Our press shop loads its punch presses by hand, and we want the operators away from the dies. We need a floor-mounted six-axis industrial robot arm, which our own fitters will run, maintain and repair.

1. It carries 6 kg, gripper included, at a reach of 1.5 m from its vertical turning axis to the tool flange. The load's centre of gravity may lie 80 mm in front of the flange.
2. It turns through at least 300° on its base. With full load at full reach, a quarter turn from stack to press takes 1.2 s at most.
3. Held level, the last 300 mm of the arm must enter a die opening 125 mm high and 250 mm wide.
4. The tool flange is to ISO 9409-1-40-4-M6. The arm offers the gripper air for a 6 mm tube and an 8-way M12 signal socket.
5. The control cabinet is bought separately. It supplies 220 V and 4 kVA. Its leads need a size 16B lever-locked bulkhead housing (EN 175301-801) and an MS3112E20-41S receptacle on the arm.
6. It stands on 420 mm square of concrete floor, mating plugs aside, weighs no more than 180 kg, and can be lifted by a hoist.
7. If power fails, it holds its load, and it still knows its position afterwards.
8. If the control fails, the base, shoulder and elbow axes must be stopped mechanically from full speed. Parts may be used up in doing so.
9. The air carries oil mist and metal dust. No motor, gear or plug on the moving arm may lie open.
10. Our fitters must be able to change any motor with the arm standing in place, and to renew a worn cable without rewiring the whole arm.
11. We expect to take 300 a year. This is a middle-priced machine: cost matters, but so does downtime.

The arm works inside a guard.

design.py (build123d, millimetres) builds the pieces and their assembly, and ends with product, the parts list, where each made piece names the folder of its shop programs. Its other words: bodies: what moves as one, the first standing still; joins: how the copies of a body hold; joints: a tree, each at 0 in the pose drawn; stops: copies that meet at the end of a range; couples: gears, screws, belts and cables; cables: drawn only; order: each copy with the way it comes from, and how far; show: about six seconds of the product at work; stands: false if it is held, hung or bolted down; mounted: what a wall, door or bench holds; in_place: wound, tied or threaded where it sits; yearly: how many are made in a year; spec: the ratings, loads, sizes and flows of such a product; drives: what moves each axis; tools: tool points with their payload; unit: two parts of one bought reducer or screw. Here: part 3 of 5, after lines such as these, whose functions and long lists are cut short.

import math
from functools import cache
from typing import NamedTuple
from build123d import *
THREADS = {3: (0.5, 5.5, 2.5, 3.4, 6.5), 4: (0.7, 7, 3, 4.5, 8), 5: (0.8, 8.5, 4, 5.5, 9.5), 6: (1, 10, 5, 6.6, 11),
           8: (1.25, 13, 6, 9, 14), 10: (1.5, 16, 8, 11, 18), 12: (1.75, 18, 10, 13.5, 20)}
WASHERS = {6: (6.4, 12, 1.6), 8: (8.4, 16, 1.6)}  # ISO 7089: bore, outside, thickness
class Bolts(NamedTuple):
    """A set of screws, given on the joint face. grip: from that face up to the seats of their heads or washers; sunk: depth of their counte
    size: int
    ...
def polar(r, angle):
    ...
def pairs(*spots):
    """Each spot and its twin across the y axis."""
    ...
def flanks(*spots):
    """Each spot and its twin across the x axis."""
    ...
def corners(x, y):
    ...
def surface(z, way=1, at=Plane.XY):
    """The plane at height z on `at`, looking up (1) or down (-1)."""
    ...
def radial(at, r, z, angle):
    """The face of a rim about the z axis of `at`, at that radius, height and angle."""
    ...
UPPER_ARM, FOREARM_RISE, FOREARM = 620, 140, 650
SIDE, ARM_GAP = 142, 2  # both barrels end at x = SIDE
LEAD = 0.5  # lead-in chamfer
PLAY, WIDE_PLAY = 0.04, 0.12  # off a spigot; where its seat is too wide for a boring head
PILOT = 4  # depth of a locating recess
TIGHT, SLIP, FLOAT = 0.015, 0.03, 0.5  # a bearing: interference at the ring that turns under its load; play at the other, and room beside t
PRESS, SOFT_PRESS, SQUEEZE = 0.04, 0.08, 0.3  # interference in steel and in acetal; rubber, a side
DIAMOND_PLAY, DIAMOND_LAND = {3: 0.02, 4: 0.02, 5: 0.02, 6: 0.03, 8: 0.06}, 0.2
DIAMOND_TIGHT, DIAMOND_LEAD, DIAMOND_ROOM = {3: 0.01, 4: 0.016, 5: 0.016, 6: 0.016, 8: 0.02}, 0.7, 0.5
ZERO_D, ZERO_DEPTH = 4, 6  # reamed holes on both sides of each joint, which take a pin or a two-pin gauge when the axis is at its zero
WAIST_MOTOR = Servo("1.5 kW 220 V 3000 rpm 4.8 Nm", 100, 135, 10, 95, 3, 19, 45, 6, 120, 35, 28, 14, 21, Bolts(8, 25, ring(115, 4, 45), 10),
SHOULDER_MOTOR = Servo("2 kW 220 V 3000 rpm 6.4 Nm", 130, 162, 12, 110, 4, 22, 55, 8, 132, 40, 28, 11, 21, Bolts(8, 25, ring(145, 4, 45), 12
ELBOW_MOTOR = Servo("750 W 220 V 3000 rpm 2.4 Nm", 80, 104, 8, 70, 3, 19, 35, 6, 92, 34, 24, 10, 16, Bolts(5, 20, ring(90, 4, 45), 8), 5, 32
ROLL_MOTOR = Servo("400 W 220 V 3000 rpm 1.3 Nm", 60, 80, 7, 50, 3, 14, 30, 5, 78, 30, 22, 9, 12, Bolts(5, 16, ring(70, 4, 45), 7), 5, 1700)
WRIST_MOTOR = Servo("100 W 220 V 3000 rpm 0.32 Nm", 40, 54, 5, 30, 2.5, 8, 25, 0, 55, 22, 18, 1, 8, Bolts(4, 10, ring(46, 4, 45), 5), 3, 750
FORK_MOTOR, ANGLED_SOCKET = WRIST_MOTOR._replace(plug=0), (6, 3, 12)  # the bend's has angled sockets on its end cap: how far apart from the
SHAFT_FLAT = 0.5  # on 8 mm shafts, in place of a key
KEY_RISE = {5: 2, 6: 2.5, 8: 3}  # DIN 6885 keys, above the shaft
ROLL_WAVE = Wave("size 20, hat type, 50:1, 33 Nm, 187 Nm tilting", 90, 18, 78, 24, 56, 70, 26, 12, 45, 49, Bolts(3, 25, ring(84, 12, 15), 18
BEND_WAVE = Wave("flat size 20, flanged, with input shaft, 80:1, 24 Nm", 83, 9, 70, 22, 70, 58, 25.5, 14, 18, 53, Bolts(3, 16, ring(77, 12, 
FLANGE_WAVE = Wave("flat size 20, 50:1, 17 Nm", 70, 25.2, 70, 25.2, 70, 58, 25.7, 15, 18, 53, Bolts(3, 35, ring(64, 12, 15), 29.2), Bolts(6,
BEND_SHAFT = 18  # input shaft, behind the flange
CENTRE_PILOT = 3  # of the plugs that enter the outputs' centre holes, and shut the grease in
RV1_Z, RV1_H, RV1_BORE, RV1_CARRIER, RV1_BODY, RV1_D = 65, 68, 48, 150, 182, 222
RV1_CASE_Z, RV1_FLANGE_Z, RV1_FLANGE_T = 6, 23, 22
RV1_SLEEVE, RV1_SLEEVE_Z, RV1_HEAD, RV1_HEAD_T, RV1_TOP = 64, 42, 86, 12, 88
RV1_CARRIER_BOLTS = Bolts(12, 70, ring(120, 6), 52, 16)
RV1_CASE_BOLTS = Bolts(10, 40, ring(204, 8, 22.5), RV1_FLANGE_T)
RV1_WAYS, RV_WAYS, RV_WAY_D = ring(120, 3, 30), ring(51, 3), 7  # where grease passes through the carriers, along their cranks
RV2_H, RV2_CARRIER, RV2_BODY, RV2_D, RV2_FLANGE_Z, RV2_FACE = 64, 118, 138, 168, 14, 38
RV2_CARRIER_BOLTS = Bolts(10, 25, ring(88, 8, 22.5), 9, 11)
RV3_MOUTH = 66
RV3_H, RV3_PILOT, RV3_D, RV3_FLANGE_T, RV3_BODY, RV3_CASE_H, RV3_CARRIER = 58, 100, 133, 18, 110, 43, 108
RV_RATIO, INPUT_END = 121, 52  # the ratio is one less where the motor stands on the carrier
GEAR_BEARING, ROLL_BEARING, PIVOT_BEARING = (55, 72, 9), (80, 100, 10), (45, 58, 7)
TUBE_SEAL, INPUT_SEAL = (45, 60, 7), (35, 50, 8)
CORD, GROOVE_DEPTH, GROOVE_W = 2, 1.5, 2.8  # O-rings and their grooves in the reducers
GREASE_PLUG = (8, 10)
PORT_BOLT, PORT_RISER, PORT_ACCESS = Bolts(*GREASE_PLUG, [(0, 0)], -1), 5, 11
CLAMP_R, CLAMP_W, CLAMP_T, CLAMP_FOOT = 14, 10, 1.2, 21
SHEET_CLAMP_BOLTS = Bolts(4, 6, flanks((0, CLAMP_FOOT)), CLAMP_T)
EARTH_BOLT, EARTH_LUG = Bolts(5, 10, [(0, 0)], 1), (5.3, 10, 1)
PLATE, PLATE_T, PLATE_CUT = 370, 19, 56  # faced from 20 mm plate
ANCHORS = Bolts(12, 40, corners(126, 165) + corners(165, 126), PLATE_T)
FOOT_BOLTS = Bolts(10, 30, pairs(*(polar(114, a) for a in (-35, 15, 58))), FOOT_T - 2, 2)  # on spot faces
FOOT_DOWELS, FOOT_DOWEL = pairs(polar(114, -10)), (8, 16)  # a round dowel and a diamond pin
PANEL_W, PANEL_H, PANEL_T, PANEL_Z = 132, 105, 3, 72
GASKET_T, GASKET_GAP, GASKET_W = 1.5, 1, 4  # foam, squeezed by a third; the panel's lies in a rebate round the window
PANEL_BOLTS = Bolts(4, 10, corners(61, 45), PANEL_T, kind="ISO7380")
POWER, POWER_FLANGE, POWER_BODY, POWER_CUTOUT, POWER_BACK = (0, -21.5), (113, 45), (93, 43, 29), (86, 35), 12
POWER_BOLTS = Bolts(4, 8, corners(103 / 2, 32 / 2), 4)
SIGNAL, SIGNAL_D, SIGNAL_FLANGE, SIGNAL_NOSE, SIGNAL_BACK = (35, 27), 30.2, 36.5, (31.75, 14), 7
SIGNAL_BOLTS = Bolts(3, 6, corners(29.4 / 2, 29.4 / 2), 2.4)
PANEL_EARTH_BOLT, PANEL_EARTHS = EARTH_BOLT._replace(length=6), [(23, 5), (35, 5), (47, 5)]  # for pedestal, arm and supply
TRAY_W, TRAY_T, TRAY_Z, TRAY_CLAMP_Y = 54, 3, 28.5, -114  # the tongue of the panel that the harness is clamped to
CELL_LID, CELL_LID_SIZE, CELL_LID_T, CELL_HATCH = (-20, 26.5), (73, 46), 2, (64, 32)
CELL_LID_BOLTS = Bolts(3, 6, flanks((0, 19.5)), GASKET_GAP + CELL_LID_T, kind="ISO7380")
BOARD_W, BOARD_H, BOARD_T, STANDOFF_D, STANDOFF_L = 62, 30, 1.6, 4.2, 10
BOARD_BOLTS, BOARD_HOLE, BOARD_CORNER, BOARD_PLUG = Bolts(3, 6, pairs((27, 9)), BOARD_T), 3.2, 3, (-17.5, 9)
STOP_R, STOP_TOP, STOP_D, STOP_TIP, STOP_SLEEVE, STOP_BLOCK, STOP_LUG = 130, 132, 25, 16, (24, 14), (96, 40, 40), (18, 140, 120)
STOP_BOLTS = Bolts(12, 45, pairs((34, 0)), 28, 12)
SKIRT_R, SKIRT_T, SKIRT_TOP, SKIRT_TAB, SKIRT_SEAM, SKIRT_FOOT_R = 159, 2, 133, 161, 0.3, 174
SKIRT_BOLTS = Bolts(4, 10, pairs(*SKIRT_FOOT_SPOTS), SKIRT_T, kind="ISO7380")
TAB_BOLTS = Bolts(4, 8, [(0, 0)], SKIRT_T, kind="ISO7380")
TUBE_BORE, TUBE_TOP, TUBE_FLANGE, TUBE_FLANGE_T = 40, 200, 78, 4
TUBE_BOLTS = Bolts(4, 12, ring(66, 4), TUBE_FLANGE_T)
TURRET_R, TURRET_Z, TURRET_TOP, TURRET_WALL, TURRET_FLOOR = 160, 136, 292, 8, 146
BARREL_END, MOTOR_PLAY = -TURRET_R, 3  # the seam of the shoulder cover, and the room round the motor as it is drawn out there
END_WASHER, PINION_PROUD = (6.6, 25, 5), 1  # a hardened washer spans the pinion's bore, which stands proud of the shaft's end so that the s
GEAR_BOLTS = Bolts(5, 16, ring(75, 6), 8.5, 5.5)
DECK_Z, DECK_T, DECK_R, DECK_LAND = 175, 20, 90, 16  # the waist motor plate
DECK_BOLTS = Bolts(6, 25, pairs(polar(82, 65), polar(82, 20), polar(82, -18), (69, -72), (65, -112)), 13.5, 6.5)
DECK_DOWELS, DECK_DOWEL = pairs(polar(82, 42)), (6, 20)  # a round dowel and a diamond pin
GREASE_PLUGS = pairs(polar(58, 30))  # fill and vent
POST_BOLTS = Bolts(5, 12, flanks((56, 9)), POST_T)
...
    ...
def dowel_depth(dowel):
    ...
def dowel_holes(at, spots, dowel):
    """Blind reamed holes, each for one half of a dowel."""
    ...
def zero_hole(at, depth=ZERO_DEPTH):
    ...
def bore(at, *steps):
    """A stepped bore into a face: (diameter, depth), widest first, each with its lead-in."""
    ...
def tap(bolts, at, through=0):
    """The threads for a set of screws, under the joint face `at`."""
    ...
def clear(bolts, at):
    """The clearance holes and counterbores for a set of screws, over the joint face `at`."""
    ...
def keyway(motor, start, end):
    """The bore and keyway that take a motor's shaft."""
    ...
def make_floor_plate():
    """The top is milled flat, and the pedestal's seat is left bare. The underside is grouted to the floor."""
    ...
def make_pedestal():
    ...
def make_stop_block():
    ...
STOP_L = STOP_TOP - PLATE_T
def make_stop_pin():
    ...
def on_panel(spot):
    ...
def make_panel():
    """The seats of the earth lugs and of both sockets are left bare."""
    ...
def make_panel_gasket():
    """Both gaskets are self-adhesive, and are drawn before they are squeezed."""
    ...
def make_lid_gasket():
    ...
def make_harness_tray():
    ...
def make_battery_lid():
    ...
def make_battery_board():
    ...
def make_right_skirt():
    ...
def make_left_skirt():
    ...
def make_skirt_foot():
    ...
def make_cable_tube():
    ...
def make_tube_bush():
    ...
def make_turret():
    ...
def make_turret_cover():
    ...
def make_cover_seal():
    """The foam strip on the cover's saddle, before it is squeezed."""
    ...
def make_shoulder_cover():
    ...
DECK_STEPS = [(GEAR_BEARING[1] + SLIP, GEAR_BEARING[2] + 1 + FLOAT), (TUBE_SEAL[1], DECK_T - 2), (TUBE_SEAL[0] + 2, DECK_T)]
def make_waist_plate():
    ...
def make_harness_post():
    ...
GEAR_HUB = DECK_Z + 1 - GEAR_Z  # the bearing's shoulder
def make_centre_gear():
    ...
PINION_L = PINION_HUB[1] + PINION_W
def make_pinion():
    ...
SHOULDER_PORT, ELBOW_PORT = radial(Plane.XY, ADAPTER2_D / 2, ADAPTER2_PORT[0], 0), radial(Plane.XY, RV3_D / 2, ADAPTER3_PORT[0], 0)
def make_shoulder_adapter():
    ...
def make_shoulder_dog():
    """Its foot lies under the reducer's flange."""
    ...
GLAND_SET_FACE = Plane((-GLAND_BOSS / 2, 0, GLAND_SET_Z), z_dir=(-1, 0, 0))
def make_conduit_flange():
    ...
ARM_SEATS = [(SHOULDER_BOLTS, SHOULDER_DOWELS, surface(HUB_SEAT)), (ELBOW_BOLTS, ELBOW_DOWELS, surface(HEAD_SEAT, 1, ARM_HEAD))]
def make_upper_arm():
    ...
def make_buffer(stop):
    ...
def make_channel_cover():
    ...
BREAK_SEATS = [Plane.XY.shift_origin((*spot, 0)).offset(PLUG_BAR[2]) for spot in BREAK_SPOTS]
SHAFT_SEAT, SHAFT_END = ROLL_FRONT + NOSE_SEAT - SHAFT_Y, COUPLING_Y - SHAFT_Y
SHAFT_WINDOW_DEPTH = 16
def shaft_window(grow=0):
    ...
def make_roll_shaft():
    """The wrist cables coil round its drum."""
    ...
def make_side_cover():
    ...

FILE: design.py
def make_bend_plate():
    with BuildPart() as plate:
        with BuildSketch():
            RectangleRounded(*SLIDE, SLIDE_CORNER)
            with Locations(*SLIDE_BOLTS.spots):
                SlotCenterToCenter(SLIDE_TRAVEL, THREADS[SLIDE_BOLTS.size][3], mode=Mode.SUBTRACT)
        extrude(amount=SLIDE_T)
        bore(surface(0, -1), (WRIST_MOTOR.spigot, SLIDE_T))
        tap(WRIST_MOTOR.bolts, surface(0, -1), through=SLIDE_T)
    return plate.part


PULLEY = [(WRIST_MOTOR.shaft, 0, LEAD), (PULLEY_RIM, 0), (PULLEY_RIM, PULLEY_RIM_T), (PULLEY_D, PULLEY_RIM_T), (PULLEY_D, PULLEY_W, LEAD), (WRIST_MOTOR.shaft, PULLEY_W, LEAD)]
PULLEY_SET_FACE = Plane((PULLEY_D / 2, 0, PULLEY_W / 2), z_dir=(1, 0, 0))
GROOVE_R = PULLEY_D / 2 - PULLEY_GROOVE[1] + PULLEY_GROOVE[0] / 2  # centres of the tooth gaps


def pulley_teeth():
    """Round gaps, and rounded tips that clear the roots of the belt's teeth."""
    with BuildSketch() as sketch:
        Circle(PULLEY_D / 2)
        with PolarLocations(GROOVE_R, PULLEY_TEETH):
            Circle(PULLEY_GROOVE[0] / 2, mode=Mode.SUBTRACT)
        fillet(sketch.vertices(), PULLEY_TIP_R)
    return sketch.sketch


def make_pulley():
    with BuildPart() as pulley:
        extrude(pulley_teeth(), PULLEY_W)
        rod(PULLEY_RIM, 0, PULLEY_RIM_T)
        turned(PULLEY, mode=Mode.INTERSECT)
        drill(PULLEY_SET_FACE, [(0, 0)], PULLEY_SET[0], PULLEY_D / 2)
    return pulley.part


# ---------------------------------------------------------------- wrist

PIVOT_NECK = CHEEK_FLOOR - WRIST / 2
WRIST_PIVOT = [(PIVOT_BORE, -PIVOT_T, LEAD), (PIVOT_D, -PIVOT_T, LEAD), (PIVOT_D, 0), (PIVOT_PILOT - PLAY, 0), (PIVOT_PILOT - PLAY, PIVOT_NECK - FLOAT, 1),
               (PIVOT_BEARING[0] - SLIP, PIVOT_NECK - FLOAT), (PIVOT_BEARING[0] - SLIP, PIVOT_NECK + PIVOT_BEARING[2], LEAD), (PIVOT_BORE, PIVOT_NECK + PIVOT_BEARING[2], LEAD)]


def make_wrist_pivot():
    with BuildPart() as pivot:
        turned(WRIST_PIVOT)
        clear(PIVOT_BOLTS, surface(0, -1))
    return pivot.part


BEND_FACE = CHEEK_FLOOR + BEND_WAVE.flange - BEND_WAVE.face  # where the bend reducer meets the wrist body
BEND_STEPS = [(BEND_WAVE.body + 2, WRIST / 2 - BEND_FACE - 2.5), (BEND_WAVE.output, WRIST / 2 - BEND_FACE)]
PIVOT_STEPS = [(PIVOT_BEARING[1] - 2 * TIGHT, PIVOT_BEARING[2]), (PIVOT_BEARING[1] - 4, PIVOT_BEARING[2] + 1.5), (WRIST_ACCESS, WRIST / 2 + BEND_FACE - BEND_WAVE.output_bolts.grip)]
PIVOT_FACE = CHEEK_FLOOR + PIVOT_T + CASSETTE_PLAY
PIVOT_BUSH = [(SPOOL_BORES[1][0], SPOOL_START, 1), (SPOOL_D, SPOOL_START, 1), (SPOOL_D, PIVOT_FACE), (SPOOL_COLLAR, PIVOT_FACE), (SPOOL_COLLAR, CASSETTE_FLOOR), (SPOOL_D, CASSETTE_FLOOR),
              (SPOOL_D, CASSETTE_TOP), (SPOOL_BORES[0][0], CASSETTE_TOP), *SPOOL_BORES]
SPOOL_DOGS = [radial(Plane.XY, SPOOL_D / 2, DOG_X, angle) for angle in (90, -90)]
ENTRY_ANGLE = 180 - math.degrees(math.asin(ENTRY_R / ENTRY_CENTRE))  # where the entry runs into the cassette's wall


def spool_section():
    """The bush's outer end. A groove leaves its outside on a tangent and winds in to its bore; both tips are rounded."""
    shift, radius = SPOOL_GROOVE
    with BuildSketch() as sketch:
        Circle(SPOOL_D / 2)
        Circle(SPOOL_BORES[0][0] / 2, mode=Mode.SUBTRACT)
        with BuildLine(mode=Mode.PRIVATE):
            way = CenterArc(polar(shift, SPOOL_ANGLE), radius, SPOOL_ANGLE, -180)
        SlotArc(way, LEAD_GROOVE[0], mode=Mode.SUBTRACT)
        fillet(sketch.vertices().sort_by_distance(way @ 0.42)[:2], 0.8)
    return sketch.sketch


def make_pivot_bush():
    floor = surface(CASSETTE_TOP - LEAD_GROOVE[1])
    with BuildPart() as bush:
        turned(PIVOT_BUSH)
        split(bisect_by=floor, keep=Keep.BOTTOM)
        extrude(floor * spool_section(), LEAD_GROOVE[1], dir=(0, 0, 1))
        tap(CAP_BOLTS, surface(CASSETTE_TOP))
        for dog in SPOOL_DOGS:
            drill(dog, [(0, 0)], DOG_HOLE, SPOOL_D / 4)
    return bush.part


def make_bush_cap():
    with BuildPart() as cap:
        rod(CAP_D, 0, CAP_T)
        clear(CAP_BOLTS, Plane.XY)
    return cap.part


def cassette_outline():
    """A round dish with a snout to the rear."""
    length, width, _ = STRAP
    with BuildSketch(surface(CHEEK_FLOOR)) as sketch:
        with Locations((STRAP_X - length / 2, 0)):
            RectangleRounded(-STRAP_X, width, 2, align=(Align.MIN, Align.CENTER))
        Circle(CASSETTE_D / 2)
        fillet([v for v in sketch.vertices() if STRAP_X < v.X < 0 and abs(v.Y) > 1], 8)
    return sketch.sketch


def cassette_entry():
    """The groove through the snout, which curves into the wall."""
    centre = polar(ENTRY_CENTRE, ENTRY_ANGLE)
    with BuildSketch(surface(CASSETTE_TOP)) as sketch:
        with BuildLine(mode=Mode.PRIVATE):
            way = CenterArc(centre, ENTRY_R, -105, ENTRY_ANGLE - 75)
        SlotArc(way, LEAD_GROOVE[0])
    return sketch.sketch


def make_lead_cassette():
    """It is centred on the pivot's flange."""
    with BuildPart() as cassette:
        extrude(cassette_outline(), CASSETTE_TOP - CHEEK_FLOOR)
        bore(surface(CHEEK_FLOOR, -1), (PIVOT_D + CASSETTE_PLAY, PIVOT_FACE - CHEEK_FLOOR))
        rod(CASSETTE_BORE, CASSETTE_FLOOR, CASSETTE_TOP, mode=Mode.SUBTRACT)
        rod(SPOOL_COLLAR + 1, CHEEK_FLOOR, CASSETTE_FLOOR, mode=Mode.SUBTRACT)
        extrude(cassette_entry(), -LEAD_GROOVE[1], mode=Mode.SUBTRACT)
        clear(STRAP_BOLTS, surface(CHEEK_FLOOR))
    return cassette.part


def strap_outline():
    return rounded(*STRAP[:2], 2, centre=(STRAP_X, 0))


def make_lead_strap():
    with BuildPart() as strap:
        extrude(strap_outline(), STRAP[2])
        clear(STRAP_BOLTS, Plane.XY)
    return strap.part


def wrist_side(x, front=WRIST_FRONT):
    with BuildSketch(Plane.YZ.offset(x)) as sketch:
        Circle(WRIST_R)
        Rectangle(front, WRIST, align=(Align.MIN, Align.CENTER))
        fillet([v for v in sketch.vertices() if 0 < v.X < WRIST_R and abs(v.Y) > 1], 30)
    return sketch.sketch


@cache
def wrist_room():
    left, right, half = WRIST_ROOM
    with BuildPart() as room:
        extrude(rounded(right - left, 2 * half, 11, surface(WRIST_FRONT + 5, 1, ALONG), (-(left + right) / 2, 0)), -WRIST_FRONT - 5)
        rod(2 * half + 10, left, right, Plane.YZ)
        split(bisect_by=WRIST_LUG)
    return room.part


def make_wrist_body():
    with BuildPart() as body:
        extrude(wrist_side(-WRIST / 2), WRIST, dir=(1, 0, 0))
        add(wrist_room(), mode=Mode.SUBTRACT)
        bore(surface(WRIST / 2, 1, Plane.YZ), *BEND_STEPS)
        clear(BEND_WAVE.output_bolts, surface(BEND_FACE, -1, Plane.YZ))
        bore(surface(-WRIST / 2, -1, Plane.YZ), *PIVOT_STEPS)
        rod(ZERO_D, -WRIST / 2, ZERO_DEPTH - WRIST / 2, Plane.YZ, [BEND_ZERO], Mode.SUBTRACT)
        for dog in DOG_FACES:
            clear(DOG_BOLT, dog)
            tap(DOG_BOLT, dog, through=DOG_R - SPOOL_D / 2)
        tap(EARTH_BOLT, WRIST_LUG, through=WRIST_R + WRIST_EARTH_Y + 1)
        tap(FACE_BOLTS, surface(WRIST_FRONT, 1, ALONG))
        dowel_holes(surface(WRIST_FRONT, 1, ALONG), FACE_DOWELS, FACE_DOWEL)
    return body.part


FACE_ZERO = radial(Plane.XY, WRIST / 2, (FACE_T - PILOT) / 2, 0)


def make_face_plate():
    """Its joint faces are left bare, so that it is earthed with the wrist body."""
    with BuildPart() as plate:
        extrude(rounded(WRIST, WRIST, 3), FACE_T)
        bore(surface(FACE_T), (FLANGE_WAVE.hub, PILOT), (WRIST_MOTOR.spigot, FACE_T))
        tap(WRIST_MOTOR.bolts, surface(0, -1), through=FACE_T)
        tap(FLANGE_WAVE.case_bolts, surface(FACE_T), through=FACE_T)
        clear(FACE_BOLTS, Plane.XY)
        dowel_holes(surface(0, -1), FACE_DOWELS, FACE_DOWEL)
        zero_hole(FACE_ZERO)
    return plate.part


TOOL_HUB = [(0, -CENTRE_PILOT), (FLANGE_WAVE.centre - PLAY, -CENTRE_PILOT, LEAD), (FLANGE_WAVE.centre - PLAY, 0), (TOOL_HUB_D, 0, LEAD), (TOOL_HUB_D, TOOL_HUB_T + TOOL_HUB_RIM, LEAD),
            (TOOL_D, TOOL_HUB_T + TOOL_HUB_RIM, LEAD), (TOOL_D, TOOL_HUB_T), (0, TOOL_HUB_T)]
TOOL_HUB_ZERO = radial(Plane.XY, TOOL_HUB_D / 2, TOOL_HUB_T / 2 + 1, 0)


def make_tool_hub():
    with BuildPart() as hub:
        turned(TOOL_HUB)
        clear(FLANGE_WAVE.output_bolts, Plane.XY)
        tap(TOOL_HUB_BOLTS, surface(TOOL_HUB_T))
        dowel_holes(surface(TOOL_HUB_T), TOOL_DOWELS, TOOL_DOWEL)
        zero_hole(TOOL_HUB_ZERO)
    return hub.part


# The recess and the dowel hole are masked for plating, and keep their H7
TOOL_FLANGE = [(0, 0), (TOOL_D - TOOL_PLAY, 0, LEAD), (TOOL_D - TOOL_PLAY, TOOL_T, LEAD), (TOOL_RECESS, TOOL_T, LEAD), (TOOL_RECESS, TOOL_HUB_BOLTS.grip), (0, TOOL_HUB_BOLTS.grip)]


def make_tool_flange():
    with BuildPart() as flange:
        turned(TOOL_FLANGE)
        clear(TOOL_HUB_BOLTS, Plane.XY)
        dowel_holes(surface(0, -1), [(-x, y) for x, y in TOOL_DOWELS], TOOL_DOWEL)
        tap(TOOL_BOLTS, surface(TOOL_T), through=TOOL_T)
        drill(surface(TOOL_T), TOOL_PINS, *TOOL_PIN)
    return flange.part


# ---------------------------------------------------------------- bought parts


def hex_socket(key, top, depth):
    with BuildSketch(surface(top)) as sketch:
        RegularPolygon(key / 2, 6, major_radius=False)
    extrude(sketch.sketch, -depth, mode=Mode.SUBTRACT)


@cache
def make_screw(kind, size, length):
    _, head, key, *_ = THREADS[size]
    shank = [(0, -length), (size, -length, min(0.12 * size, 0.6)), (size, 0)]
    with BuildPart() as screw:
        if kind == "ISO7380":
            turned(shank + [(1.9 * size, 0), (1.9 * size, 0.1 * size), (1.7 * size, 0.25 * size), (0.8 * size, 0.55 * size), (0, 0.55 * size)])
            hex_socket(0.6 * size, 0.55 * size, 0.3 * size)
        else:
            turned(shank + [(head, 0), (head, size, 0.1 * size), (0, size)])
            hex_socket(key, size, 0.55 * size)
    return screw.part


def make_set_screw(size, length):
    with BuildPart() as screw:
        turned([(0, -length), (size, -length, min(0.12 * size, 0.6)), (size, 0), (0, 0)])
        hex_socket(size / 2, 0, 0.39 * length)
    return screw.part


def make_dowel(d, length):
    with BuildPart() as dowel:
        turned([(0, 0), (d, 0, 0.1 * d), (d, length, 0.1 * d), (0, length)])
    return dowel.part


def make_diamond_pin(dowel):
    """For the holes of such a dowel: a round shank below z = 0, and a head that is relieved to two lands, which lie on y."""
    d, depth = dowel[0], dowel_depth(dowel)
    shank, head, land, height = d + DIAMOND_TIGHT[d], d - DIAMOND_PLAY[d], DIAMOND_LAND * d / 2, depth - DIAMOND_ROOM
    with BuildPart() as pin:
        turned([(0, -depth), (shank, -depth, DIAMOND_LEAD), (shank, 0), (head, 0), (head, height, 0.1 * d), (0, height)])
        for side in (1, -1):
            relief = [(land, head / 2), (0.4 * d, 0), (land, -head / 2), (d, -head / 2), (d, head / 2)]
            extrude(polygon([(side * x, y) for x, y in relief], surface(0)), height, mode=Mode.SUBTRACT)
    return pin.part


def make_sleeve(inside, outside, length):
    with BuildPart() as sleeve:
        turned([(inside, 0), (outside, 0), (outside, length), (inside, length)])
    return sleeve.part


def make_grommet(inside, hole, length):
    """Its lip lies on z = 0, and its barb stands `length` below."""
    shank = hole - 0.1
    with BuildPart() as grommet:
        turned([(inside, 1.2), (hole + 3, 1.2, LEAD), (hole + 3, 0), (shank, 0), (shank, -length), (hole + 1.4, -length), (hole - 1, -length - 3), (inside, -length - 3)])
    return grommet.part


def conduit_grooves(count, play=0):
    """The outline of the conduit's end and its last grooves, from the arm's outer face inward."""
    pitch, width, d = CORRUGATION
    outline = [(CONDUIT_D + play, LOCK_Z - ARM_T)]
    for k in range(count, 0, -1):
        low, high = LOCK_T - k * pitch + play, LOCK_T - k * pitch + width - play
        outline += [(CONDUIT_D + play, low), (d + play, low), (d + play, high), (CONDUIT_D + play, high)]
    return outline + [(CONDUIT_D + play, LOCK_T)]


def make_conduit_end():
    """The part of a conduit that lies in the arm. Its inside is drawn smooth"""
    with BuildPart() as end:
        turned([(CONDUIT_BORE, LOCK_Z - ARM_T), *conduit_grooves(6), (CONDUIT_BORE, LOCK_T, 1)])
    return end.part


def make_conduit_lock():
    """One half of a split flange."""
    with BuildPart() as relief:
        rod(CONDUIT_D + LOCK_PLAY, 0, LOCK_T)
        split(bisect_by=Plane.XZ.offset(-LOCK_RIB))
    with BuildPart() as half:
        extrude(rounded(*LOCK), LOCK_T)
        turned([(0, LOCK_Z - ARM_T), *conduit_grooves(2, LOCK_PLAY), (0, LOCK_T)], mode=Mode.SUBTRACT)
        add(relief.part, mode=Mode.SUBTRACT)
        clear(LOCK_BOLTS, Plane.XY)
        split(bisect_by=Plane.XZ.offset(-LOCK_PLAY / 2), keep=Keep.BOTTOM)
    return half.part


def make_clamp(height=2 * CLAMP_R, corner=CLAMP_R - 0.1):
    with BuildPart() as clamp:
        with BuildSketch(Plane.YZ):
            RectangleRounded(2 * (CLAMP_R + CLAMP_T), 2 * (height + CLAMP_T), corner + CLAMP_T)
            Rectangle(2 * CLAMP_FOOT + CLAMP_W, 2 * CLAMP_T)
            RectangleRounded(2 * CLAMP_R, 2 * height, corner, mode=Mode.SUBTRACT)
            split(bisect_by=Plane.XZ, keep=Keep.BOTTOM)
        extrude(amount=CLAMP_W / 2, both=True)
        clear(SHEET_CLAMP_BOLTS, Plane.XY)
    return clamp.part


def make_edging():
    """The rubber channel round the roll shaft's window."""
    thickness, lip = EDGING
    with BuildPart() as edging:
        extrude(shaft_window(lip).moved(Pos(-thickness, 0, 0)), -SHAFT_WINDOW_DEPTH - thickness)
        extrude(shaft_window(-thickness).moved(Pos(-thickness, 0, 0)), -SHAFT_WINDOW_DEPTH - thickness, mode=Mode.SUBTRACT)
        rod(DRUM_D + 2 * thickness, 0, SHAFT_END, mode=Mode.INTERSECT)
        rod(SHAFT_BORE - 2 * thickness, 0, SHAFT_END, mode=Mode.SUBTRACT)
        add(make_roll_shaft(), mode=Mode.SUBTRACT)
    return edging.part


def make_plug():
    """A plug and its cap, mated."""
    side, length = PLUG_SIZE
    with BuildPart() as mated:
        extrude(rounded(side, side, 1, Plane.YZ, (0, side / 2)), length / 2, both=True)
    return mated.part


def make_outlet(d, nose):
    """A fitting that is screwed in up to its hexagon."""
    with BuildPart() as outlet:
        turned([(0, -10), (d, -10, 1), (d, 0), (12, 0), (12, nose, LEAD), (6, nose), (6, 2), (0, 2)])
        with BuildSketch():
            RegularPolygon(d / 2 + 1.5, 6, major_radius=False)
            Circle(6, mode=Mode.SUBTRACT)
        extrude(amount=4)
    return outlet.part


def make_label():
    with BuildPart() as label:
        extrude(rounded(*LABEL[:2], 3), LABEL[2])
    return label.part


def make_seal(shaft, outside, width):
    with BuildPart() as seal:
        turned([(shaft, 0), (outside, 0, LEAD), (outside, width), (outside - 3, width), (outside - 3, 2), (shaft + 3, 2), (shaft + 3, width - 1), (shaft, width - 1)])
    return seal.part


def make_o_ring(inside):
    with BuildPart() as o_ring:
        Torus((inside + CORD) / 2, CORD / 2)
    return o_ring.part


def make_race(bearing, outer):
    """One ring of a ball bearing; the outer one includes the balls and seals."""
    inside, outside, width = bearing
    d = inside + 0.32 * (outside - inside) + 0.2 * outer
    track = [(d, 0), (d, 0.3 * width + 0.1 * outer), (d - 1.5, 0.3 * width + 0.1 * outer), (d - 1.5, 0.7 * width - 0.1 * outer), (d, 0.7 * width - 0.1 * outer), (d, width)]
    with BuildPart() as race:
        turned(track + ([(outside, width, 0.3), (outside, 0, 0.3)] if outer else [(inside, width, 0.3), (inside, 0, 0.3)]))
    return race.part


def motor_section(motor, z, fluted=True):
    spot = motor.bolts.spots[0][0] - THREADS[motor.bolts.size][1] / 2 - 1
    with BuildSketch(surface(z)) as sketch:
        Rectangle(motor.square, motor.square)
        Circle(motor.corners / 2, mode=Mode.INTERSECT)
        if fluted:
            with Locations(*corners(spot + motor.square / 2, spot + motor.square / 2)):
                RectangleRounded(motor.square, motor.square, 2, mode=Mode.SUBTRACT)
    return sketch.sketch


def socket(motor, way):
    """The mouth of the power socket (1), on the brake, or of the encoder's socket (-1), and the length behind it."""
    back, (apart, heel, mouth) = -motor.stator - motor.brake, ANGLED_SOCKET
    if motor is FORK_MOTOR:
        return Plane((-way * apart, mouth, back - motor.encoder - motor.socket / 2 + 1), z_dir=(0, 1, 0)), mouth - heel
    return Plane((0, motor.square / 2 + motor.plug, back + way * (motor.socket / 2 + 1)), z_dir=(0, 1, 0)), motor.square / 4 + motor.plug


def plug(motor, way):
    at, length = socket(motor, way)
    rod(motor.socket, -length, 0, at)


def collar(motor):
    """The shoulder of the waist motor's shaft, which its pinion is drawn against: diameter, length."""
    return (motor.shaft + 3, motor.shaft_l + PINION_PROUD - PINION_L) if motor is WAIST_MOTOR else (motor.shaft, 0)


def make_stator(motor):
    with BuildPart() as stator:
        extrude(motor_section(motor, 0, fluted=False), -motor.flange)
        extrude(motor_section(motor, -motor.flange), motor.flange - motor.stator)
        turned([(0, 0), (motor.spigot - PLAY, 0), (motor.spigot - PLAY, motor.spigot_h, LEAD), (0, motor.spigot_h)])
        rod(collar(motor)[0] + 0.1, -motor.stator, motor.spigot_h, mode=Mode.SUBTRACT)
        rod(motor.square / 2 + 1, 10 - motor.stator, -2 * motor.flange, mode=Mode.SUBTRACT)
        clear(motor.bolts, surface(0, -1))
    return stator.part


def make_brake(motor):
    with BuildPart() as brake:
        extrude(motor_section(motor, -motor.stator), -motor.brake)
        if motor is not FORK_MOTOR:
            plug(motor, 1)
        drill(surface(-motor.stator), [(0, 0)], motor.shaft + 1, motor.brake)
        drill(surface(-motor.stator - motor.brake / 2), [(0, 0)], motor.square / 2 + 1, 4)
    return brake.part


def make_encoder(motor):
    back = -motor.stator - motor.brake
    with BuildPart() as encoder:
        turned([(0, back), (0.8 * motor.square, back), (0.8 * motor.square, back - motor.encoder, 3), (0, back - motor.encoder)])
        for way in (1, -1) if motor is FORK_MOTOR else (-1,):
            plug(motor, way)
        drill(surface(back), [(0, 0)], motor.shaft + 1, motor.encoder / 2 + 1)
    return encoder.part

def end_bolt(motor):
    """The screw that draws a gear or wave generator onto a motor's shaft."""
    if motor is WAIST_MOTOR:
        return Bolts(motor.end_screw, 20, [(0, 0)], PINION_PROUD + END_WASHER[2])
    return Bolts(motor.end_screw, {3: 10, 5: 16, 6: 16}[motor.end_screw], [(0, 0)], 3)


def make_rotor(motor):
    d, length = collar(motor)
    disc = -motor.stator - motor.brake / 2 - 0.2
    with BuildPart() as rotor:
        rod(motor.shaft, -motor.stator - motor.brake - motor.encoder / 2, motor.shaft_l)
        rod(d, 10.2 - motor.stator, length)
        rod(motor.square / 2, 10.2 - motor.stator, -2 * motor.flange - 0.2)
        rod(motor.square / 2, disc - 3.6, disc)
        with Locations((0, 0, motor.shaft_l)):
            if motor.key:
                Box(motor.shaft / 2 + KEY_RISE[motor.key], motor.key, motor.shaft_l - max(length, 8) - 1, align=(Align.MIN, Align.CENTER, Align.MAX))
            else:
                with Locations((motor.shaft / 2 - SHAFT_FLAT, 0)):
                    Box(2, motor.shaft, motor.shaft_l - 3, align=(Align.MIN, Align.CENTER, Align.MAX), mode=Mode.SUBTRACT)
        drill(surface(motor.shaft_l), [(0, 0)], motor.end_screw, end_bolt(motor).thread)
    return rotor.part


def groove(d, z):
    """An O-ring's groove in the outline of a spigot, as z rises."""
    return [(d - PLAY, z - GROOVE_W / 2), (d - 2 * GROOVE_DEPTH, z - GROOVE_W / 2), (d - 2 * GROOVE_DEPTH, z + GROOVE_W / 2), (d - PLAY, z + GROOVE_W / 2)]


def face_groove(inside, z, way=-1):
    """An O-ring's groove in the outline of a face that looks down (-1) or up (1), as the diameter grows."""
    return [(inside, z), (inside, z - way * GROOVE_DEPTH), (inside + 2 * GROOVE_W, z - way * GROOVE_DEPTH), (inside + 2 * GROOVE_W, z)]


def race(d, start, end, gap=0, rib=5):
    """The main bearing between a reducer's case and its output, as z rises; the case has the gap."""
    return [(d + gap, start), (d + gap, start + 3 - gap), (d + rib + gap, start + 3 - gap), (d + rib + gap, end - 3 + gap), (d + gap, end - 3 + gap), (d + gap, end)]


def threads(bolts, at, depth=None):
    return [{"male": False, "d": bolts.size, "pitch": THREADS[bolts.size][0], "from": at.from_local_coords((x, y, 0)), "to": at.from_local_coords((x, y, -(depth or bolts.thread)))} for x, y in bolts.spots]


def tapped(bolts, at, depth=None):
    drill(at, bolts.spots, bolts.size, depth or bolts.thread)


# O-rings: bore, and height on their reducer. Each lies between the grease and the screw holes; the waist carrier's screws stand in grease, between two rings
WAIST_RING, HUB_RING, CARRIER_RING, PILOT_RING, HEAD_RING = (RV1_BODY - 3, 56), (RV2_BODY - 3, 50), (60, 0.5), (70, 0.5 - PILOT), (72, RV3_H - 0.5)
TUBE_RING, INNER_RING, OUTER_RING = (52, 0.5), (94, 0.5), (138, 0.5)
RING_STRETCH = 3  # the two rings on spigots are bought that much smaller, and hug their grooves


def make_waist_case():
    top = RV1_FLANGE_Z + RV1_FLANGE_T
    with BuildPart() as case:
        turned([(RV1_BODY, RV1_CASE_Z, 1), (RV1_BODY, RV1_FLANGE_Z), (RV1_D, RV1_FLANGE_Z, 1), (RV1_D, top, 1), (RV1_BODY - PLAY, top), *groove(RV1_BODY, WAIST_RING[1]),
                (RV1_BODY - PLAY, RV1_H, 1), *race(RV1_CARRIER, RV1_CASE_Z, RV1_H, 0.1)[::-1]])
        clear(RV1_CASE_BOLTS, surface(top, -1))
    return case.part


def make_waist_carrier():
    with BuildPart() as carrier:
        grooves = [corner for inside, _ in (TUBE_RING, INNER_RING, OUTER_RING) for corner in face_groove(inside, 0)]
        turned([(RV1_BORE, 0, LEAD), *grooves, (RV1_CARRIER - PLAY, 0, LEAD), (RV1_CARRIER - PLAY, RV1_CASE_Z), *race(RV1_CARRIER, RV1_CASE_Z + 1, RV1_H),
                *race(RV1_SLEEVE, RV1_SLEEVE_Z - 1, RV1_H, 0.1)[::-1], (RV1_BORE, RV1_SLEEVE_Z - 1)])
        clear(RV1_CARRIER_BOLTS, Plane.XY)
        drill(surface(RV1_H), RV1_WAYS, RV_WAY_D, RV1_H)
        tapped(TUBE_BOLTS, surface(0, -1))
    return carrier.part


def make_waist_sleeve():
    head = RV1_TOP - RV1_HEAD_T
    with BuildPart() as sleeve:
        turned([(RV1_BORE, RV1_SLEEVE_Z - 0.5), *race(RV1_SLEEVE, RV1_SLEEVE_Z - 1, RV1_H)[1:-1], (RV1_SLEEVE, head), (RV1_HEAD - PLAY, head), (RV1_HEAD - PLAY, RV1_TOP, LEAD), (RV1_BORE, RV1_TOP)])
        tapped(GEAR_BOLTS, surface(RV1_TOP))
    return sleeve.part


def make_shoulder_case():
    """The case, with the cycloid discs as a web."""
    with BuildPart() as case:
        turned([(RV2_BODY, PILOT + 4, 1), (RV2_BODY, RV2_FLANGE_Z), (RV2_D, RV2_FLANGE_Z, 1), (RV2_D, RV2_FACE, 1), (RV2_BODY - PLAY, RV2_FACE), *groove(RV2_BODY, HUB_RING[1]),
                (RV2_BODY - PLAY, RV2_H - 2, 1), (SHOULDER_MOTOR.shaft, RV2_H - 2), (SHOULDER_MOTOR.shaft, INPUT_END + 0.5), (RV2_CARRIER + 0.1, INPUT_END + 0.5),
                *race(RV2_CARRIER, PILOT + 4, INPUT_END, 0.1)[-2::-1]])
        drill(surface(RV2_H), RV_WAYS, RV_WAY_D, RV2_H)
        tapped(SHOULDER_BOLTS, surface(RV2_FACE))
        dowel_holes(surface(RV2_FACE), SHOULDER_DOWELS, ARM_DOWEL)
    return case.part


def make_shoulder_carrier():
    with BuildPart() as carrier:
        turned([(INPUT_SEAL[0] + 0.1, 0), *face_groove(CARRIER_RING[0], 0), (RV2_CARRIER - PLAY, 0, LEAD), (RV2_CARRIER - PLAY, PILOT + 3), *race(RV2_CARRIER, PILOT + 4, INPUT_END),
                (INPUT_SEAL[0] + 0.1, INPUT_END), *race(INPUT_SEAL[0], 20, 44, 0.1)[::-1]])
        drill(surface(RV2_H), RV_WAYS, RV_WAY_D, RV2_H)
        tapped(RV2_CARRIER_BOLTS, surface(0, -1))
    return carrier.part


def make_elbow_case():
    with BuildPart() as case:
        turned([(RV3_MOUTH, -PILOT), *face_groove(PILOT_RING[0], -PILOT), (RV3_PILOT - PLAY, -PILOT, LEAD), (RV3_PILOT - PLAY, 0), (RV3_D, 0, LEAD), (RV3_D, RV3_FLANGE_T, LEAD),
                (RV3_BODY, RV3_FLANGE_T), (RV3_BODY, RV3_CASE_H, 1), *race(RV3_BODY - 20, 2, RV3_CASE_H, 0.1)[::-1], (RV3_MOUTH, 2)])
        clear(RV3_CASE_BOLTS, surface(-ADAPTER3_T))
    return case.part


def make_elbow_carrier():
    with BuildPart() as carrier:
        turned([(INPUT_SEAL[0] + 0.1, 2.5), (RV3_BODY - 20, 2.5), *race(RV3_BODY - 20, 2, RV3_CASE_H)[1:], (RV3_BODY - 20, RV3_CASE_H + 0.5), (RV3_CARRIER - PLAY, RV3_CASE_H + 0.5),
                (RV3_CARRIER - PLAY, RV3_H, LEAD), *face_groove(HEAD_RING[0], RV3_H, 1)[::-1], (INPUT_SEAL[0] + 0.1, RV3_H), *race(INPUT_SEAL[0], 20, 44, 0.1)[::-1]])
        drill(surface(RV3_H), RV_WAYS, RV_WAY_D, RV3_H)
        tapped(ELBOW_BOLTS, surface(RV3_H))
        dowel_holes(surface(RV3_H), ELBOW_DOWELS, ARM_DOWEL)
    return carrier.part


def on_shaft(motor, back):
    """Bores an input gear or wave generator for the motor whose flange lies `back` behind the reducer."""
    keyway(motor, -back, motor.shaft_l - back)
    clear(end_bolt(motor)._replace(sunk=60), surface(motor.shaft_l - back))


def make_input_gear(motor, back):
    start = PILOT + 0.5 - back
    with BuildPart() as gear:
        turned([(0, start), (INPUT_SEAL[0], start, 1), *race(INPUT_SEAL[0], 20, 44), (INPUT_SEAL[0], INPUT_END, 1), (0, INPUT_END)])
        on_shaft(motor, back)
    return gear.part


def wave_hub(unit):
    return 25 if unit is ROLL_WAVE else 14


def case_face(unit):
    """The face that a strain-wave unit is screwed down on."""
    return surface(unit.flange, -1) if unit is BEND_WAVE else surface(-PILOT * (unit is FLANGE_WAVE))


def make_wave_case(unit):
    flange = [(unit.hub - PLAY, 0), (unit.d, 0, LEAD), (unit.d, unit.flange, LEAD), (unit.body - PLAY, unit.flange)] if unit.d > unit.body else []
    mouth = unit.cam + 1 if unit is ROLL_WAVE else wave_hub(unit) + 0.1
    with BuildPart() as case:
        turned([(mouth, -PILOT), (unit.hub - PLAY, -PILOT, LEAD), *flange, (unit.body - PLAY, unit.length, LEAD), *race(unit.output, 1, unit.length, 0.1, 2)[::-1], (mouth, 1)])
        clear(unit.case_bolts, case_face(unit))
    return case.part


def make_wave_output(unit):
    cup = unit.cam + 0.1
    with BuildPart() as output:
        turned([(cup, 1.5), (unit.output, 1.5), *race(unit.output, 1, unit.length, rib=2)[1:-1], (unit.output - PLAY, unit.length - 1), (unit.output - PLAY, unit.face, LEAD),
                (unit.centre, unit.face), (unit.centre, unit.cup), (cup, unit.cup)])
        tapped(unit.output_bolts, surface(unit.face))
    return output.part


def make_wave_generator(unit, motor=None, back=0):
    cam, start = unit.cam, PILOT - back if motor else -PILOT
    top = motor.shaft_l - back + end_bolt(motor).grip if motor else unit.cup - 1
    with BuildPart() as generator:
        turned([(0, start), (wave_hub(unit), start, LEAD), (wave_hub(unit), 1.2), (cam, 1.2), (cam, 9), (wave_hub(unit), 9), (wave_hub(unit), top), (0, top)])
        if motor:
            on_shaft(motor, back)
        else:
            rod(WRIST_MOTOR.shaft, -BEND_SHAFT, -PILOT)
            with Locations((WRIST_MOTOR.shaft / 2 - SHAFT_FLAT, 0, -BEND_SHAFT)):
                Box(2, WRIST_MOTOR.shaft, PULLEY_W, align=(Align.MIN, Align.CENTER, Align.MIN), mode=Mode.SUBTRACT)
    return generator.part


def make_belt():
    """Only its back is drawn; its teeth fill the pulleys' gaps"""
    with BuildPart() as belt:
        with BuildSketch():
            SlotCenterToCenter(FOREARM - BEND_MOTOR_Y, PULLEY_D + 2 * BELT_T)
            SlotCenterToCenter(FOREARM - BEND_MOTOR_Y, PULLEY_D, mode=Mode.SUBTRACT)
        extrude(amount=BELT_W)
    return belt.part


def make_anchor():
    """Only the stud and nut above the floor"""
    with BuildPart() as anchor:
        turned([(0, 0), (ANCHORS.size, 0), (ANCHORS.size, ANCHORS.length, 1), (0, ANCHORS.length)])
        with BuildSketch(surface(PLATE_T)):
            RegularPolygon(9, 6, major_radius=False)
        extrude(amount=10)
    return anchor.part


def make_power_socket():
    """The levers that hold the plug are on its hood, and grip the four pegs."""
    (length, width, height), (inner_l, inner_w) = POWER_BODY, POWER_CUTOUT
    with BuildPart() as socket:
        extrude(rounded(*POWER_FLANGE, 4), POWER_BOLTS.grip)
        extrude(rounded(length, width, 5), height)
        rod(6, -width / 2 - 3, width / 2 + 3, Plane.XZ, pairs((22, height - 9)))
        extrude(rounded(inner_l - 1, inner_w - 1, 2), -PANEL_T - POWER_BACK)
        extrude(rounded(inner_l - 1, inner_w - 1, 2, surface(height)), -12, mode=Mode.SUBTRACT)
        clear(POWER_BOLTS, Plane.XY)
    return socket.part


def make_signal_socket():
    nose, top = SIGNAL_NOSE[0], SIGNAL_BOLTS.grip + SIGNAL_NOSE[1]
    with BuildPart() as socket:
        extrude(rounded(SIGNAL_FLANGE, SIGNAL_FLANGE, 3), SIGNAL_BOLTS.grip)
        turned([(0, -PANEL_T - SIGNAL_BACK), (SIGNAL_D, -PANEL_T - SIGNAL_BACK, 1), (SIGNAL_D, 0), (nose, 0), (nose, top, LEAD), (nose - 4, top), (nose - 4, 6), (0, 6)])
        clear(SIGNAL_BOLTS, Plane.XY)
    return socket.part


# ---------------------------------------------------------------- where things go

BASE = Location()


def on(frame, at=Plane.XY, z=0, way=1, turn=0):
    """A place on a link: at height z on one of its planes, upright or upside down, and turned."""
    return frame * surface(z, way, at).location * Rot(0, 0, turn)


def point(place, *local):
    return [round(v, 3) for v in (place * Pos(*local)).position]


def heading(place, *local):
    return [round(v, 6) for v in ((place * Pos(*local)).position - place.position).normalized()]


UPPER = ARM.location
WAIST_RV, SHOULDER_RV, ELBOW_RV = on(BASE, z=RV1_Z), on(BASE, SHOULDER, SIDE - PILOT), on(ELBOW, Plane.YZ, SIDE)
HUB_RV, HEAD_RV = on(UPPER, z=HUB_SEAT - RV2_FACE), on(UPPER, ARM_HEAD, HEAD_SEAT - RV3_H)  # the parts that turn with the upper arm
ROLL_SW, BEND_SW = on(ELBOW, ROLL, ADAPTER4_Y + ADAPTER4_T), on(FORE, BEND, CHEEK_FLOOR + BEND_WAVE.flange, -1)
FLANGE_SW = on(HAND, ALONG, WRIST_FRONT + FACE_T)
MOTOR_1, MOTOR_2 = on(BASE, WAIST_MOTOR_AT, DECK_Z + DECK_T, -1, 90), on(BASE, SHOULDER, SIDE - ADAPTER2_T, turn=90)
MOTOR_3, MOTOR_4 = on(ELBOW, Plane.YZ, SIDE - ADAPTER3_T), on(ELBOW, ROLL, ADAPTER4_Y, turn=90)
MOTOR_5, MOTOR_6 = on(FORE, BEND_MOTOR, CHEEK_FLOOR, turn=90), on(HAND, ALONG, WRIST_FRONT, turn=-90)
GLANDS = [on(BASE, LOWER_GLAND), on(ELBOW, UPPER_GLAND)]
PULLEYS = [on(FORE, BEND_MOTOR, PULLEY_X, turn=90), on(FORE, BEND, PULLEY_X + PULLEY_W, -1)]
CHEEKS = [on(FORE, cheek(FORK, side)) for side in (1, -1)]
FLIP = Rot(0, 180, 0)
PIVOT, COUPLING, POST = on(FORE, BEND, -CHEEK_FLOOR), on(FORE, ALONG, COUPLING_Y), on(BASE, z=DECK_Z + DECK_T)
TOOL_SEAT = FLANGE_SW * Pos(0, 0, FLANGE_WAVE.face)
TOOL = TOOL_SEAT * Pos(0, 0, TOOL_HUB_T)
POWER_AT, SIGNAL_AT, HATCH_AT = (on(on(BASE, PANEL), on_panel(spot)) for spot in (POWER, SIGNAL, CELL_LID))
CELL_LID_AT = HATCH_AT * Pos(0, 0, GASKET_GAP)
BOARD = CELL_LID_AT * Pos(0, 0, CELL_LID_T - STANDOFF_L) * FLIP
WAIST_CLAMPS = [on(BASE, TRAY, TRAY_T), on(POST, POST_CLAMP)]
SHOULDER_DOG = on(on(BASE, SHOULDER, SIDE - ADAPTER2_T), DOG_SEAT)
LOCKS = [on(UPPER, lock) for lock in ARM_LOCKS]
GRIP, CASSETTE = on(ELBOW, UPPER_GLAND, GRIP_T - GRIP_SEAT[1], -1), on(FORE, cheek(0, -1))
BREAK_CLAMPS, PLUG_PAIR = [on(on(ELBOW, PLUG_BAR_SEAT), seat) for seat in BREAK_SEATS], flanks((0, PLUG_SIZE[0] / 2))
BREAK_PLUGS, FLANGE_PLUGS = ([seat * Pos(*spot) for seat in seats for spot in PLUG_PAIR] for seats in (BREAK_CLAMPS, [on(FORE, PLUG_SEAT)]))
# The earth lugs of each link: first the one that its lead arrives at, then the one that the next lead leaves
EARTHS = {"base": [on(BASE, BASE_LUG)], "turret": [on(BASE, lug) for lug in TURRET_LUGS], "upper arm": [on(UPPER, lug) for lug in ARM_LUGS],
          "elbow housing": [on(ELBOW, lug) for lug in ELBOW_LUGS], "forearm": [on(FORE, lug) for lug in FOREARM_LUGS], "wrist": [on(HAND, WRIST_LUG)]}
LUGS, PANEL_EARTHS_AT = [lug for lugs in EARTHS.values() for lug in lugs], [on(on(BASE, PANEL), lug) for lug in PANEL_LUGS]
DRAINS = [on(BASE, DRAIN), on(on(BASE, SHOULDER, SIDE - ADAPTER2_T), SHOULDER_PORT), on(MOTOR_3, ELBOW_PORT)]
OUTLETS_AT = {name: on(ELBOW, SERVICE) * Pos(x, 0) for name, (x, *_) in OUTLETS.items()}
AXES = {"Waist": (WAIST_MOTOR, MOTOR_1), "Shoulder": (SHOULDER_MOTOR, MOTOR_2), "Elbow": (ELBOW_MOTOR, MOTOR_3),
        "Roll": (ROLL_MOTOR, MOTOR_4), "Bend": (FORK_MOTOR, MOTOR_5), "Flange": (WRIST_MOTOR, MOTOR_6)}

# Each set of screws, and the joint faces that it closes
SCREWS = {
    "Pedestal screw": (FOOT_BOLTS, on(BASE, z=PLATE_T)),
    "Panel screw": (PANEL_BOLTS, on(BASE, PANEL)),
    "Stop screw": (STOP_BOLTS, on(BASE, STOP)),
    "Earth screw": (EARTH_BOLT, *LUGS),
    "Panel earth screw": (PANEL_EARTH_BOLT, *PANEL_EARTHS_AT),
    "Power socket screw": (POWER_BOLTS, POWER_AT),
    "Socket screw": (SIGNAL_BOLTS, SIGNAL_AT),
    "Battery lid screw": (CELL_LID_BOLTS, HATCH_AT),
    "Waist clamp screw": (SHEET_CLAMP_BOLTS, *WAIST_CLAMPS),
    "Board screw": (BOARD_BOLTS, BOARD),
    "Skirt screw": (SKIRT_BOLTS, on(BASE, z=PLATE_T)),
    "Tab screw": (TAB_BOLTS, *(on(BASE, tab) for tab in TABS)),
    "Tube screw": (TUBE_BOLTS, WAIST_RV * FLIP),
    "Waist carrier screw": (RV1_CARRIER_BOLTS, WAIST_RV),
    "Waist case screw": (RV1_CASE_BOLTS, on(BASE, z=CASE_SEAT, way=-1)),
    "Gear screw": (GEAR_BOLTS, on(BASE, z=GEAR_Z)),
    "Waist plate screw": (DECK_BOLTS, on(BASE, z=DECK_Z)),
    "Post screw": (POST_BOLTS, POST),
    "Turret cover screw": (HOOD_BOLTS, on(BASE, z=TURRET_TOP)),
    "Shoulder carrier screw": (RV2_CARRIER_BOLTS, SHOULDER_RV * FLIP),
    "Shoulder adapter screw": (ADAPTER2_BOLTS, on(BASE, SHOULDER, SIDE - ADAPTER2_FLANGE)),
    "Shoulder dog screw": (SHOULDER_DOG_BOLTS, SHOULDER_DOG),
    "Shoulder cover screw": (SHOULDER_LID.bolts, on(BASE, SHOULDER, BARREL_END, -1)),
    "Lower flange screw": (GLAND_BOLTS, GLANDS[0]),
    "Shoulder screw": (SHOULDER_BOLTS, on(UPPER, z=HUB_SEAT)),
    "Channel screw": (CHANNEL_BOLTS, *(on(UPPER, rebate) for rebate in ARM_REBATES)),
    "Clamp screw": (CLAMP_BOLTS, on(UPPER, ARM_RIBS)),
    "Conduit lock screw": (LOCK_BOLTS, *LOCKS),
    "Elbow screw": (ELBOW_BOLTS, on(UPPER, ARM_HEAD, HEAD_SEAT)),
    "Elbow case screw": (STOP_RING_BOLTS, MOTOR_3),
    "Elbow dog screw": (ELBOW_DOG_BOLTS, MOTOR_3),
    "Elbow cover screw": (ELBOW_LID.bolts, on(ELBOW, Plane.YZ, ELBOW_END, -1)),
    "Upper flange screw": (GLAND_BOLTS, GLANDS[1]),
    "Plug bar screw": (PLUG_BAR_BOLTS, on(ELBOW, PLUG_BAR_SEAT)),
    "Break clamp screw": (SHEET_CLAMP_BOLTS, *BREAK_CLAMPS),
    "Roll adapter screw": (ADAPTER4_BOLTS, on(ELBOW, ROLL, ADAPTER4_Y)),
    "Roll case screw": (ROLL_WAVE.case_bolts, ROLL_SW),
    "Nose screw": (NOSE_BOLTS, on(ELBOW, ROLL, ROLL_FRONT)),
    "Cap screw": (REAR_CAP.bolts, on(ELBOW, ROLL, ROLL_REAR, -1)),
    "Roll hub screw": (ROLL_WAVE.output_bolts, on(FORE, ALONG, ROLL_HUB_Y)),
    "Roll shaft screw": (SHAFT_BOLTS, on(FORE, ALONG, SHAFT_Y)),
    "Forearm flange screw": (COUPLING_BOLTS, COUPLING),
    "Forearm screw": (FOREARM_BOLTS, on(FORE, ALONG, TUBE_Y)),
    "Bend case screw": (BEND_WAVE.case_bolts, on(FORE, BEND, CHEEK_FLOOR)),
    "Bend plate screw": (SLIDE_BOLTS, on(FORE, BEND_MOTOR, CHEEK_FLOOR)),
    "Pivot screw": (PIVOT_BOLTS, PIVOT * FLIP),
    "Strap screw": (STRAP_BOLTS, on(CASSETTE, z=CHEEK_FLOOR)),
    "Pivot bush screw": (DOG_BOLT, *(on(HAND, dog) for dog in DOG_FACES)),
    "Bush cap screw": (CAP_BOLTS, on(CASSETTE, z=CASSETTE_TOP)),
    "Plug clamp screw": (PLUG_CLAMP_BOLTS, on(FORE, PLUG_SEAT)),
    "Side cover screw": (CHEEK_BOLTS, *CHEEKS),
    "Wrist screw": (BEND_WAVE.output_bolts, on(FORE, BEND, BEND_FACE, -1)),
    "Face plate screw": (FACE_BOLTS, on(HAND, ALONG, WRIST_FRONT)),

    "Flange case screw": (FLANGE_WAVE.case_bolts, on(FLANGE_SW, case_face(FLANGE_WAVE))),
    "Tool hub screw": (FLANGE_WAVE.output_bolts, TOOL_SEAT),
    "Tool flange screw": (TOOL_HUB_BOLTS, TOOL),
    **{f"{axis} motor screw": (motor.bolts, place * FLIP) for axis, (motor, place) in AXES.items()},
    **{f"{axis} end screw": (end_bolt(motor), place * Pos(0, 0, motor.shaft_l)) for axis, (motor, place) in AXES.items() if axis != "Bend"},
}


def screws(name):
    bolts, *faces = SCREWS[name]
    seat = bolts.grip + (WASHERS[bolts.size][2] if bolts.washer else 0)
    return [place * Pos(x, y, seat) * make_screw(bolts.kind, bolts.size, bolts.length) for place in faces for x, y in bolts.spots]


def spread(place, spots, piece, z=0):
    return [place * Pos(x, y, z) * piece for x, y in spots]


def dowel_at(face, spots, dowel):
    """The round one of two pins, half in the joint face."""
    return face * Pos(*spots[0], -dowel[1] / 2) * make_dowel(*dowel)


def diamond_at(face, spots, dowel):
    """A diamond pin at the last spot. Its head stands on the face, with the lands across the line to the dowel, or to the spigot in the middle."""
    (x1, y1), (x2, y2) = [(0, 0), *spots][-2:]
    return face * Pos(x2, y2, 0) * Rot(0, 0, math.degrees(math.atan2(y2 - y1, x2 - x1))) * make_diamond_pin(dowel)


def buffers(stop):
    """The two buffers of a stop; the second is turned over."""
    piece, seat = make_buffer(stop), on(UPPER, stop.seat)
    return [place * Rot(0, 0, stop.lug) * piece for place in (seat, seat * Pos(0, 0, stop.floor - stop.top) * Rot(180, 0, 0))]


def washers(name):
    bolts, face = SCREWS[name]
    return spread(face, bolts.spots, make_sleeve(*WASHERS[bolts.size]), bolts.grip)


if __name__ == "__main__":
    conduit_flange, side_cover, pulley, skirt_foot = make_conduit_flange(), make_side_cover(), make_pulley(), make_skirt_foot()
    channel_cover, tube_bush, conduit_lock = make_channel_cover(), make_tube_bush(), make_conduit_lock()
    assembly = Compound(children=[
        make_floor_plate(),  # Floor plate-1
        *spread(BASE, ANCHORS.spots, make_anchor()),  # Floor anchor
        make_pedestal(),  # Pedestal-1
        dowel_at(on(BASE, z=PLATE_T), FOOT_DOWELS, FOOT_DOWEL),  # Pedestal dowel-1
        diamond_at(on(BASE, z=PLATE_T), FOOT_DOWELS, FOOT_DOWEL),  # Pedestal diamond pin-1
        *[place * Pos(0, 0, PORT_BOLT.grip) * make_set_screw(*GREASE_PLUG) for place in DRAINS],  # Drain plug
        on(BASE, STOP) * make_stop_block(),  # Stop block-1
        on(BASE, STOP) * make_stop_pin(),  # Stop pin-1
        on(BASE, STOP, STOP_L - STOP_SLEEVE[1]) * make_sleeve(STOP_TIP - SQUEEZE, *STOP_SLEEVE),  # Stop sleeve-1
        *[place * make_sleeve(*EARTH_LUG) for place in LUGS + PANEL_EARTHS_AT],  # Earth lug
        on(BASE, PANEL, -GASKET_GAP) * make_panel_gasket(),  # Panel gasket-1
        on(BASE, PANEL) * make_panel(),  # Connector panel-1
        on(BASE, TRAY) * make_harness_tray(),  # Harness tray-1
        *[place * make_clamp() for place in WAIST_CLAMPS],  # Waist clamp
        POWER_AT * make_power_socket(),  # Power socket-1
        SIGNAL_AT * make_signal_socket(),  # Signal socket-1
        CELL_LID_AT * make_battery_lid(),  # Battery lid-1
        CELL_LID_AT * FLIP * make_lid_gasket(),  # Lid gasket-1
        *spread(CELL_LID_AT * Pos(0, 0, CELL_LID_T) * FLIP, BOARD_BOLTS.spots, make_sleeve(BOARD_BOLTS.size, STANDOFF_D, STANDOFF_L)),  # Standoff
        BOARD * make_battery_board(),  # Battery board-1
        Pos(0, 0, PLATE_T + SKIRT_T) * make_right_skirt(),  # Right skirt-1
        Pos(0, 0, PLATE_T + SKIRT_T) * make_left_skirt(),  # Left skirt-1
        Pos(0, 0, PLATE_T) * skirt_foot,  # Skirt foot-1
        Pos(0, 0, PLATE_T + SKIRT_T) * FLIP * skirt_foot,  # Skirt foot-2
        WAIST_RV * make_cable_tube(),  # Cable tube-1
        on(BASE, z=RV1_Z - TUBE_FLANGE_T, way=-1) * tube_bush,  # Tube bush-1
        on(BASE, z=TUBE_TOP) * tube_bush,  # Tube bush-2
        WAIST_RV * make_waist_carrier(),  # Waist reducer carrier-1
        WAIST_RV * make_waist_case(),  # Waist reducer case-1
        WAIST_RV * make_waist_sleeve(),  # Waist reducer input-1
        WAIST_RV * Pos(0, 0, WAIST_RING[1]) * make_o_ring(WAIST_RING[0]),  # Waist O-ring-1
        WAIST_RV * Pos(0, 0, TUBE_RING[1]) * make_o_ring(TUBE_RING[0]),  # Tube O-ring-1
        WAIST_RV * Pos(0, 0, INNER_RING[1]) * make_o_ring(INNER_RING[0]),  # Pedestal inner O-ring-1
        WAIST_RV * Pos(0, 0, OUTER_RING[1]) * make_o_ring(OUTER_RING[0]),  # Pedestal outer O-ring-1
        make_turret(),  # Turret-1
        *[on(BASE, eye) * make_set_screw(EYE_BOLT.size, EYE_BOLT.length) for eye in EYE_FACES],  # Eye plug
        Pos(0, 0, GEAR_Z) * make_centre_gear(),  # Centre gear-1
        Pos(0, 0, GEAR_Z + GEAR_HUB) * make_race(GEAR_BEARING, False),  # Gear bearing inner ring-1
        Pos(0, 0, GEAR_Z + GEAR_HUB) * make_race(GEAR_BEARING, True),  # Gear bearing outer ring-1
        Pos(0, 0, DECK_Z) * make_waist_plate(),  # Waist motor plate-1
        dowel_at(on(BASE, z=DECK_Z), DECK_DOWELS, DECK_DOWEL),  # Waist plate dowel-1
        diamond_at(on(BASE, z=DECK_Z), DECK_DOWELS, DECK_DOWEL),  # Waist plate diamond pin-1
        *spread(BASE, GREASE_PLUGS, make_set_screw(*GREASE_PLUG), DECK_Z + DECK_T),  # Grease plug
        on(BASE, z=DECK_Z + DECK_STEPS[1][1], way=-1) * make_seal(*TUBE_SEAL),  # Tube seal-1
        MOTOR_1 * make_stator(WAIST_MOTOR),  # Waist stator-1
        MOTOR_1 * make_rotor(WAIST_MOTOR),  # Waist rotor-1
        MOTOR_1 * make_brake(WAIST_MOTOR),  # Waist brake-1
        MOTOR_1 * make_encoder(WAIST_MOTOR),  # Waist encoder-1
        MOTOR_1 * Pos(0, 0, collar(WAIST_MOTOR)[1]) * make_pinion(),  # Pinion-1
        MOTOR_1 * Pos(0, 0, collar(WAIST_MOTOR)[1] + PINION_L) * make_sleeve(*END_WASHER),  # Pinion washer-1
        POST * make_harness_post(),  # Harness post-1
        make_turret_cover(),  # Turret cover-1
        make_cover_seal(),  # Cover seal-1
        on(BASE, SHOULDER, SIDE - ADAPTER2_T) * make_shoulder_adapter(),  # Shoulder adapter-1
        SHOULDER_DOG * make_shoulder_dog(),  # Shoulder dog-1
        MOTOR_2 * Pos(0, 0, PILOT) * make_seal(*INPUT_SEAL),  # Input seal-1
        MOTOR_2 * make_stator(SHOULDER_MOTOR),  # Shoulder stator-1
        MOTOR_2 * make_rotor(SHOULDER_MOTOR),  # Shoulder rotor-1
        MOTOR_2 * make_brake(SHOULDER_MOTOR),  # Shoulder brake-1
        MOTOR_2 * make_encoder(SHOULDER_MOTOR),  # Shoulder encoder-1
        SHOULDER_RV * make_shoulder_carrier(),  # Shoulder reducer carrier-1
        HUB_RV * make_shoulder_case(),  # Shoulder reducer case-1
        SHOULDER_RV * Rot(0, 0, 90) * make_input_gear(SHOULDER_MOTOR, ADAPTER2_T - PILOT),  # Shoulder reducer input-1
        SHOULDER_RV * Pos(0, 0, CARRIER_RING[1]) * make_o_ring(CARRIER_RING[0]),  # Shoulder carrier O-ring-1
        HUB_RV * Pos(0, 0, HUB_RING[1]) * make_o_ring(HUB_RING[0]),  # Shoulder case O-ring-1
        on(BASE, SHOULDER, BARREL_END, -1) * make_shoulder_cover(),  # Shoulder cover-1
        on(BASE, SHOULDER, BARREL_END - SHOULDER_LID.height, -1) * make_label(),  # Shoulder warning-1
        *[place * conduit_flange for place in GLANDS],  # Conduit flange
        *[place * GLAND_SET_FACE.location * Pos(0, 0, 1) * make_set_screw(*GLAND_SET) for place in GLANDS],  # Conduit set screw
        UPPER * make_upper_arm(),  # Upper arm-1
        *[on(UPPER, rebate) * channel_cover for rebate in ARM_REBATES],  # Channel cover
        *spread(UPPER, [(x, 0) for x in CONDUIT_HOLES], make_grommet(CONDUIT_D - 1, BUSH_D, BUSH_L), ARM_T),  # Conduit bush
        *[place * make_conduit_end() for place in LOCKS],  # Conduit end
        *[place * Rot(0, 0, turn) * conduit_lock for place in LOCKS for turn in (0, 180)],  # Conduit lock
        *[dowel_at(on(UPPER, seat), spots, ARM_DOWEL) for _, spots, seat in ARM_SEATS],  # Arm dowel
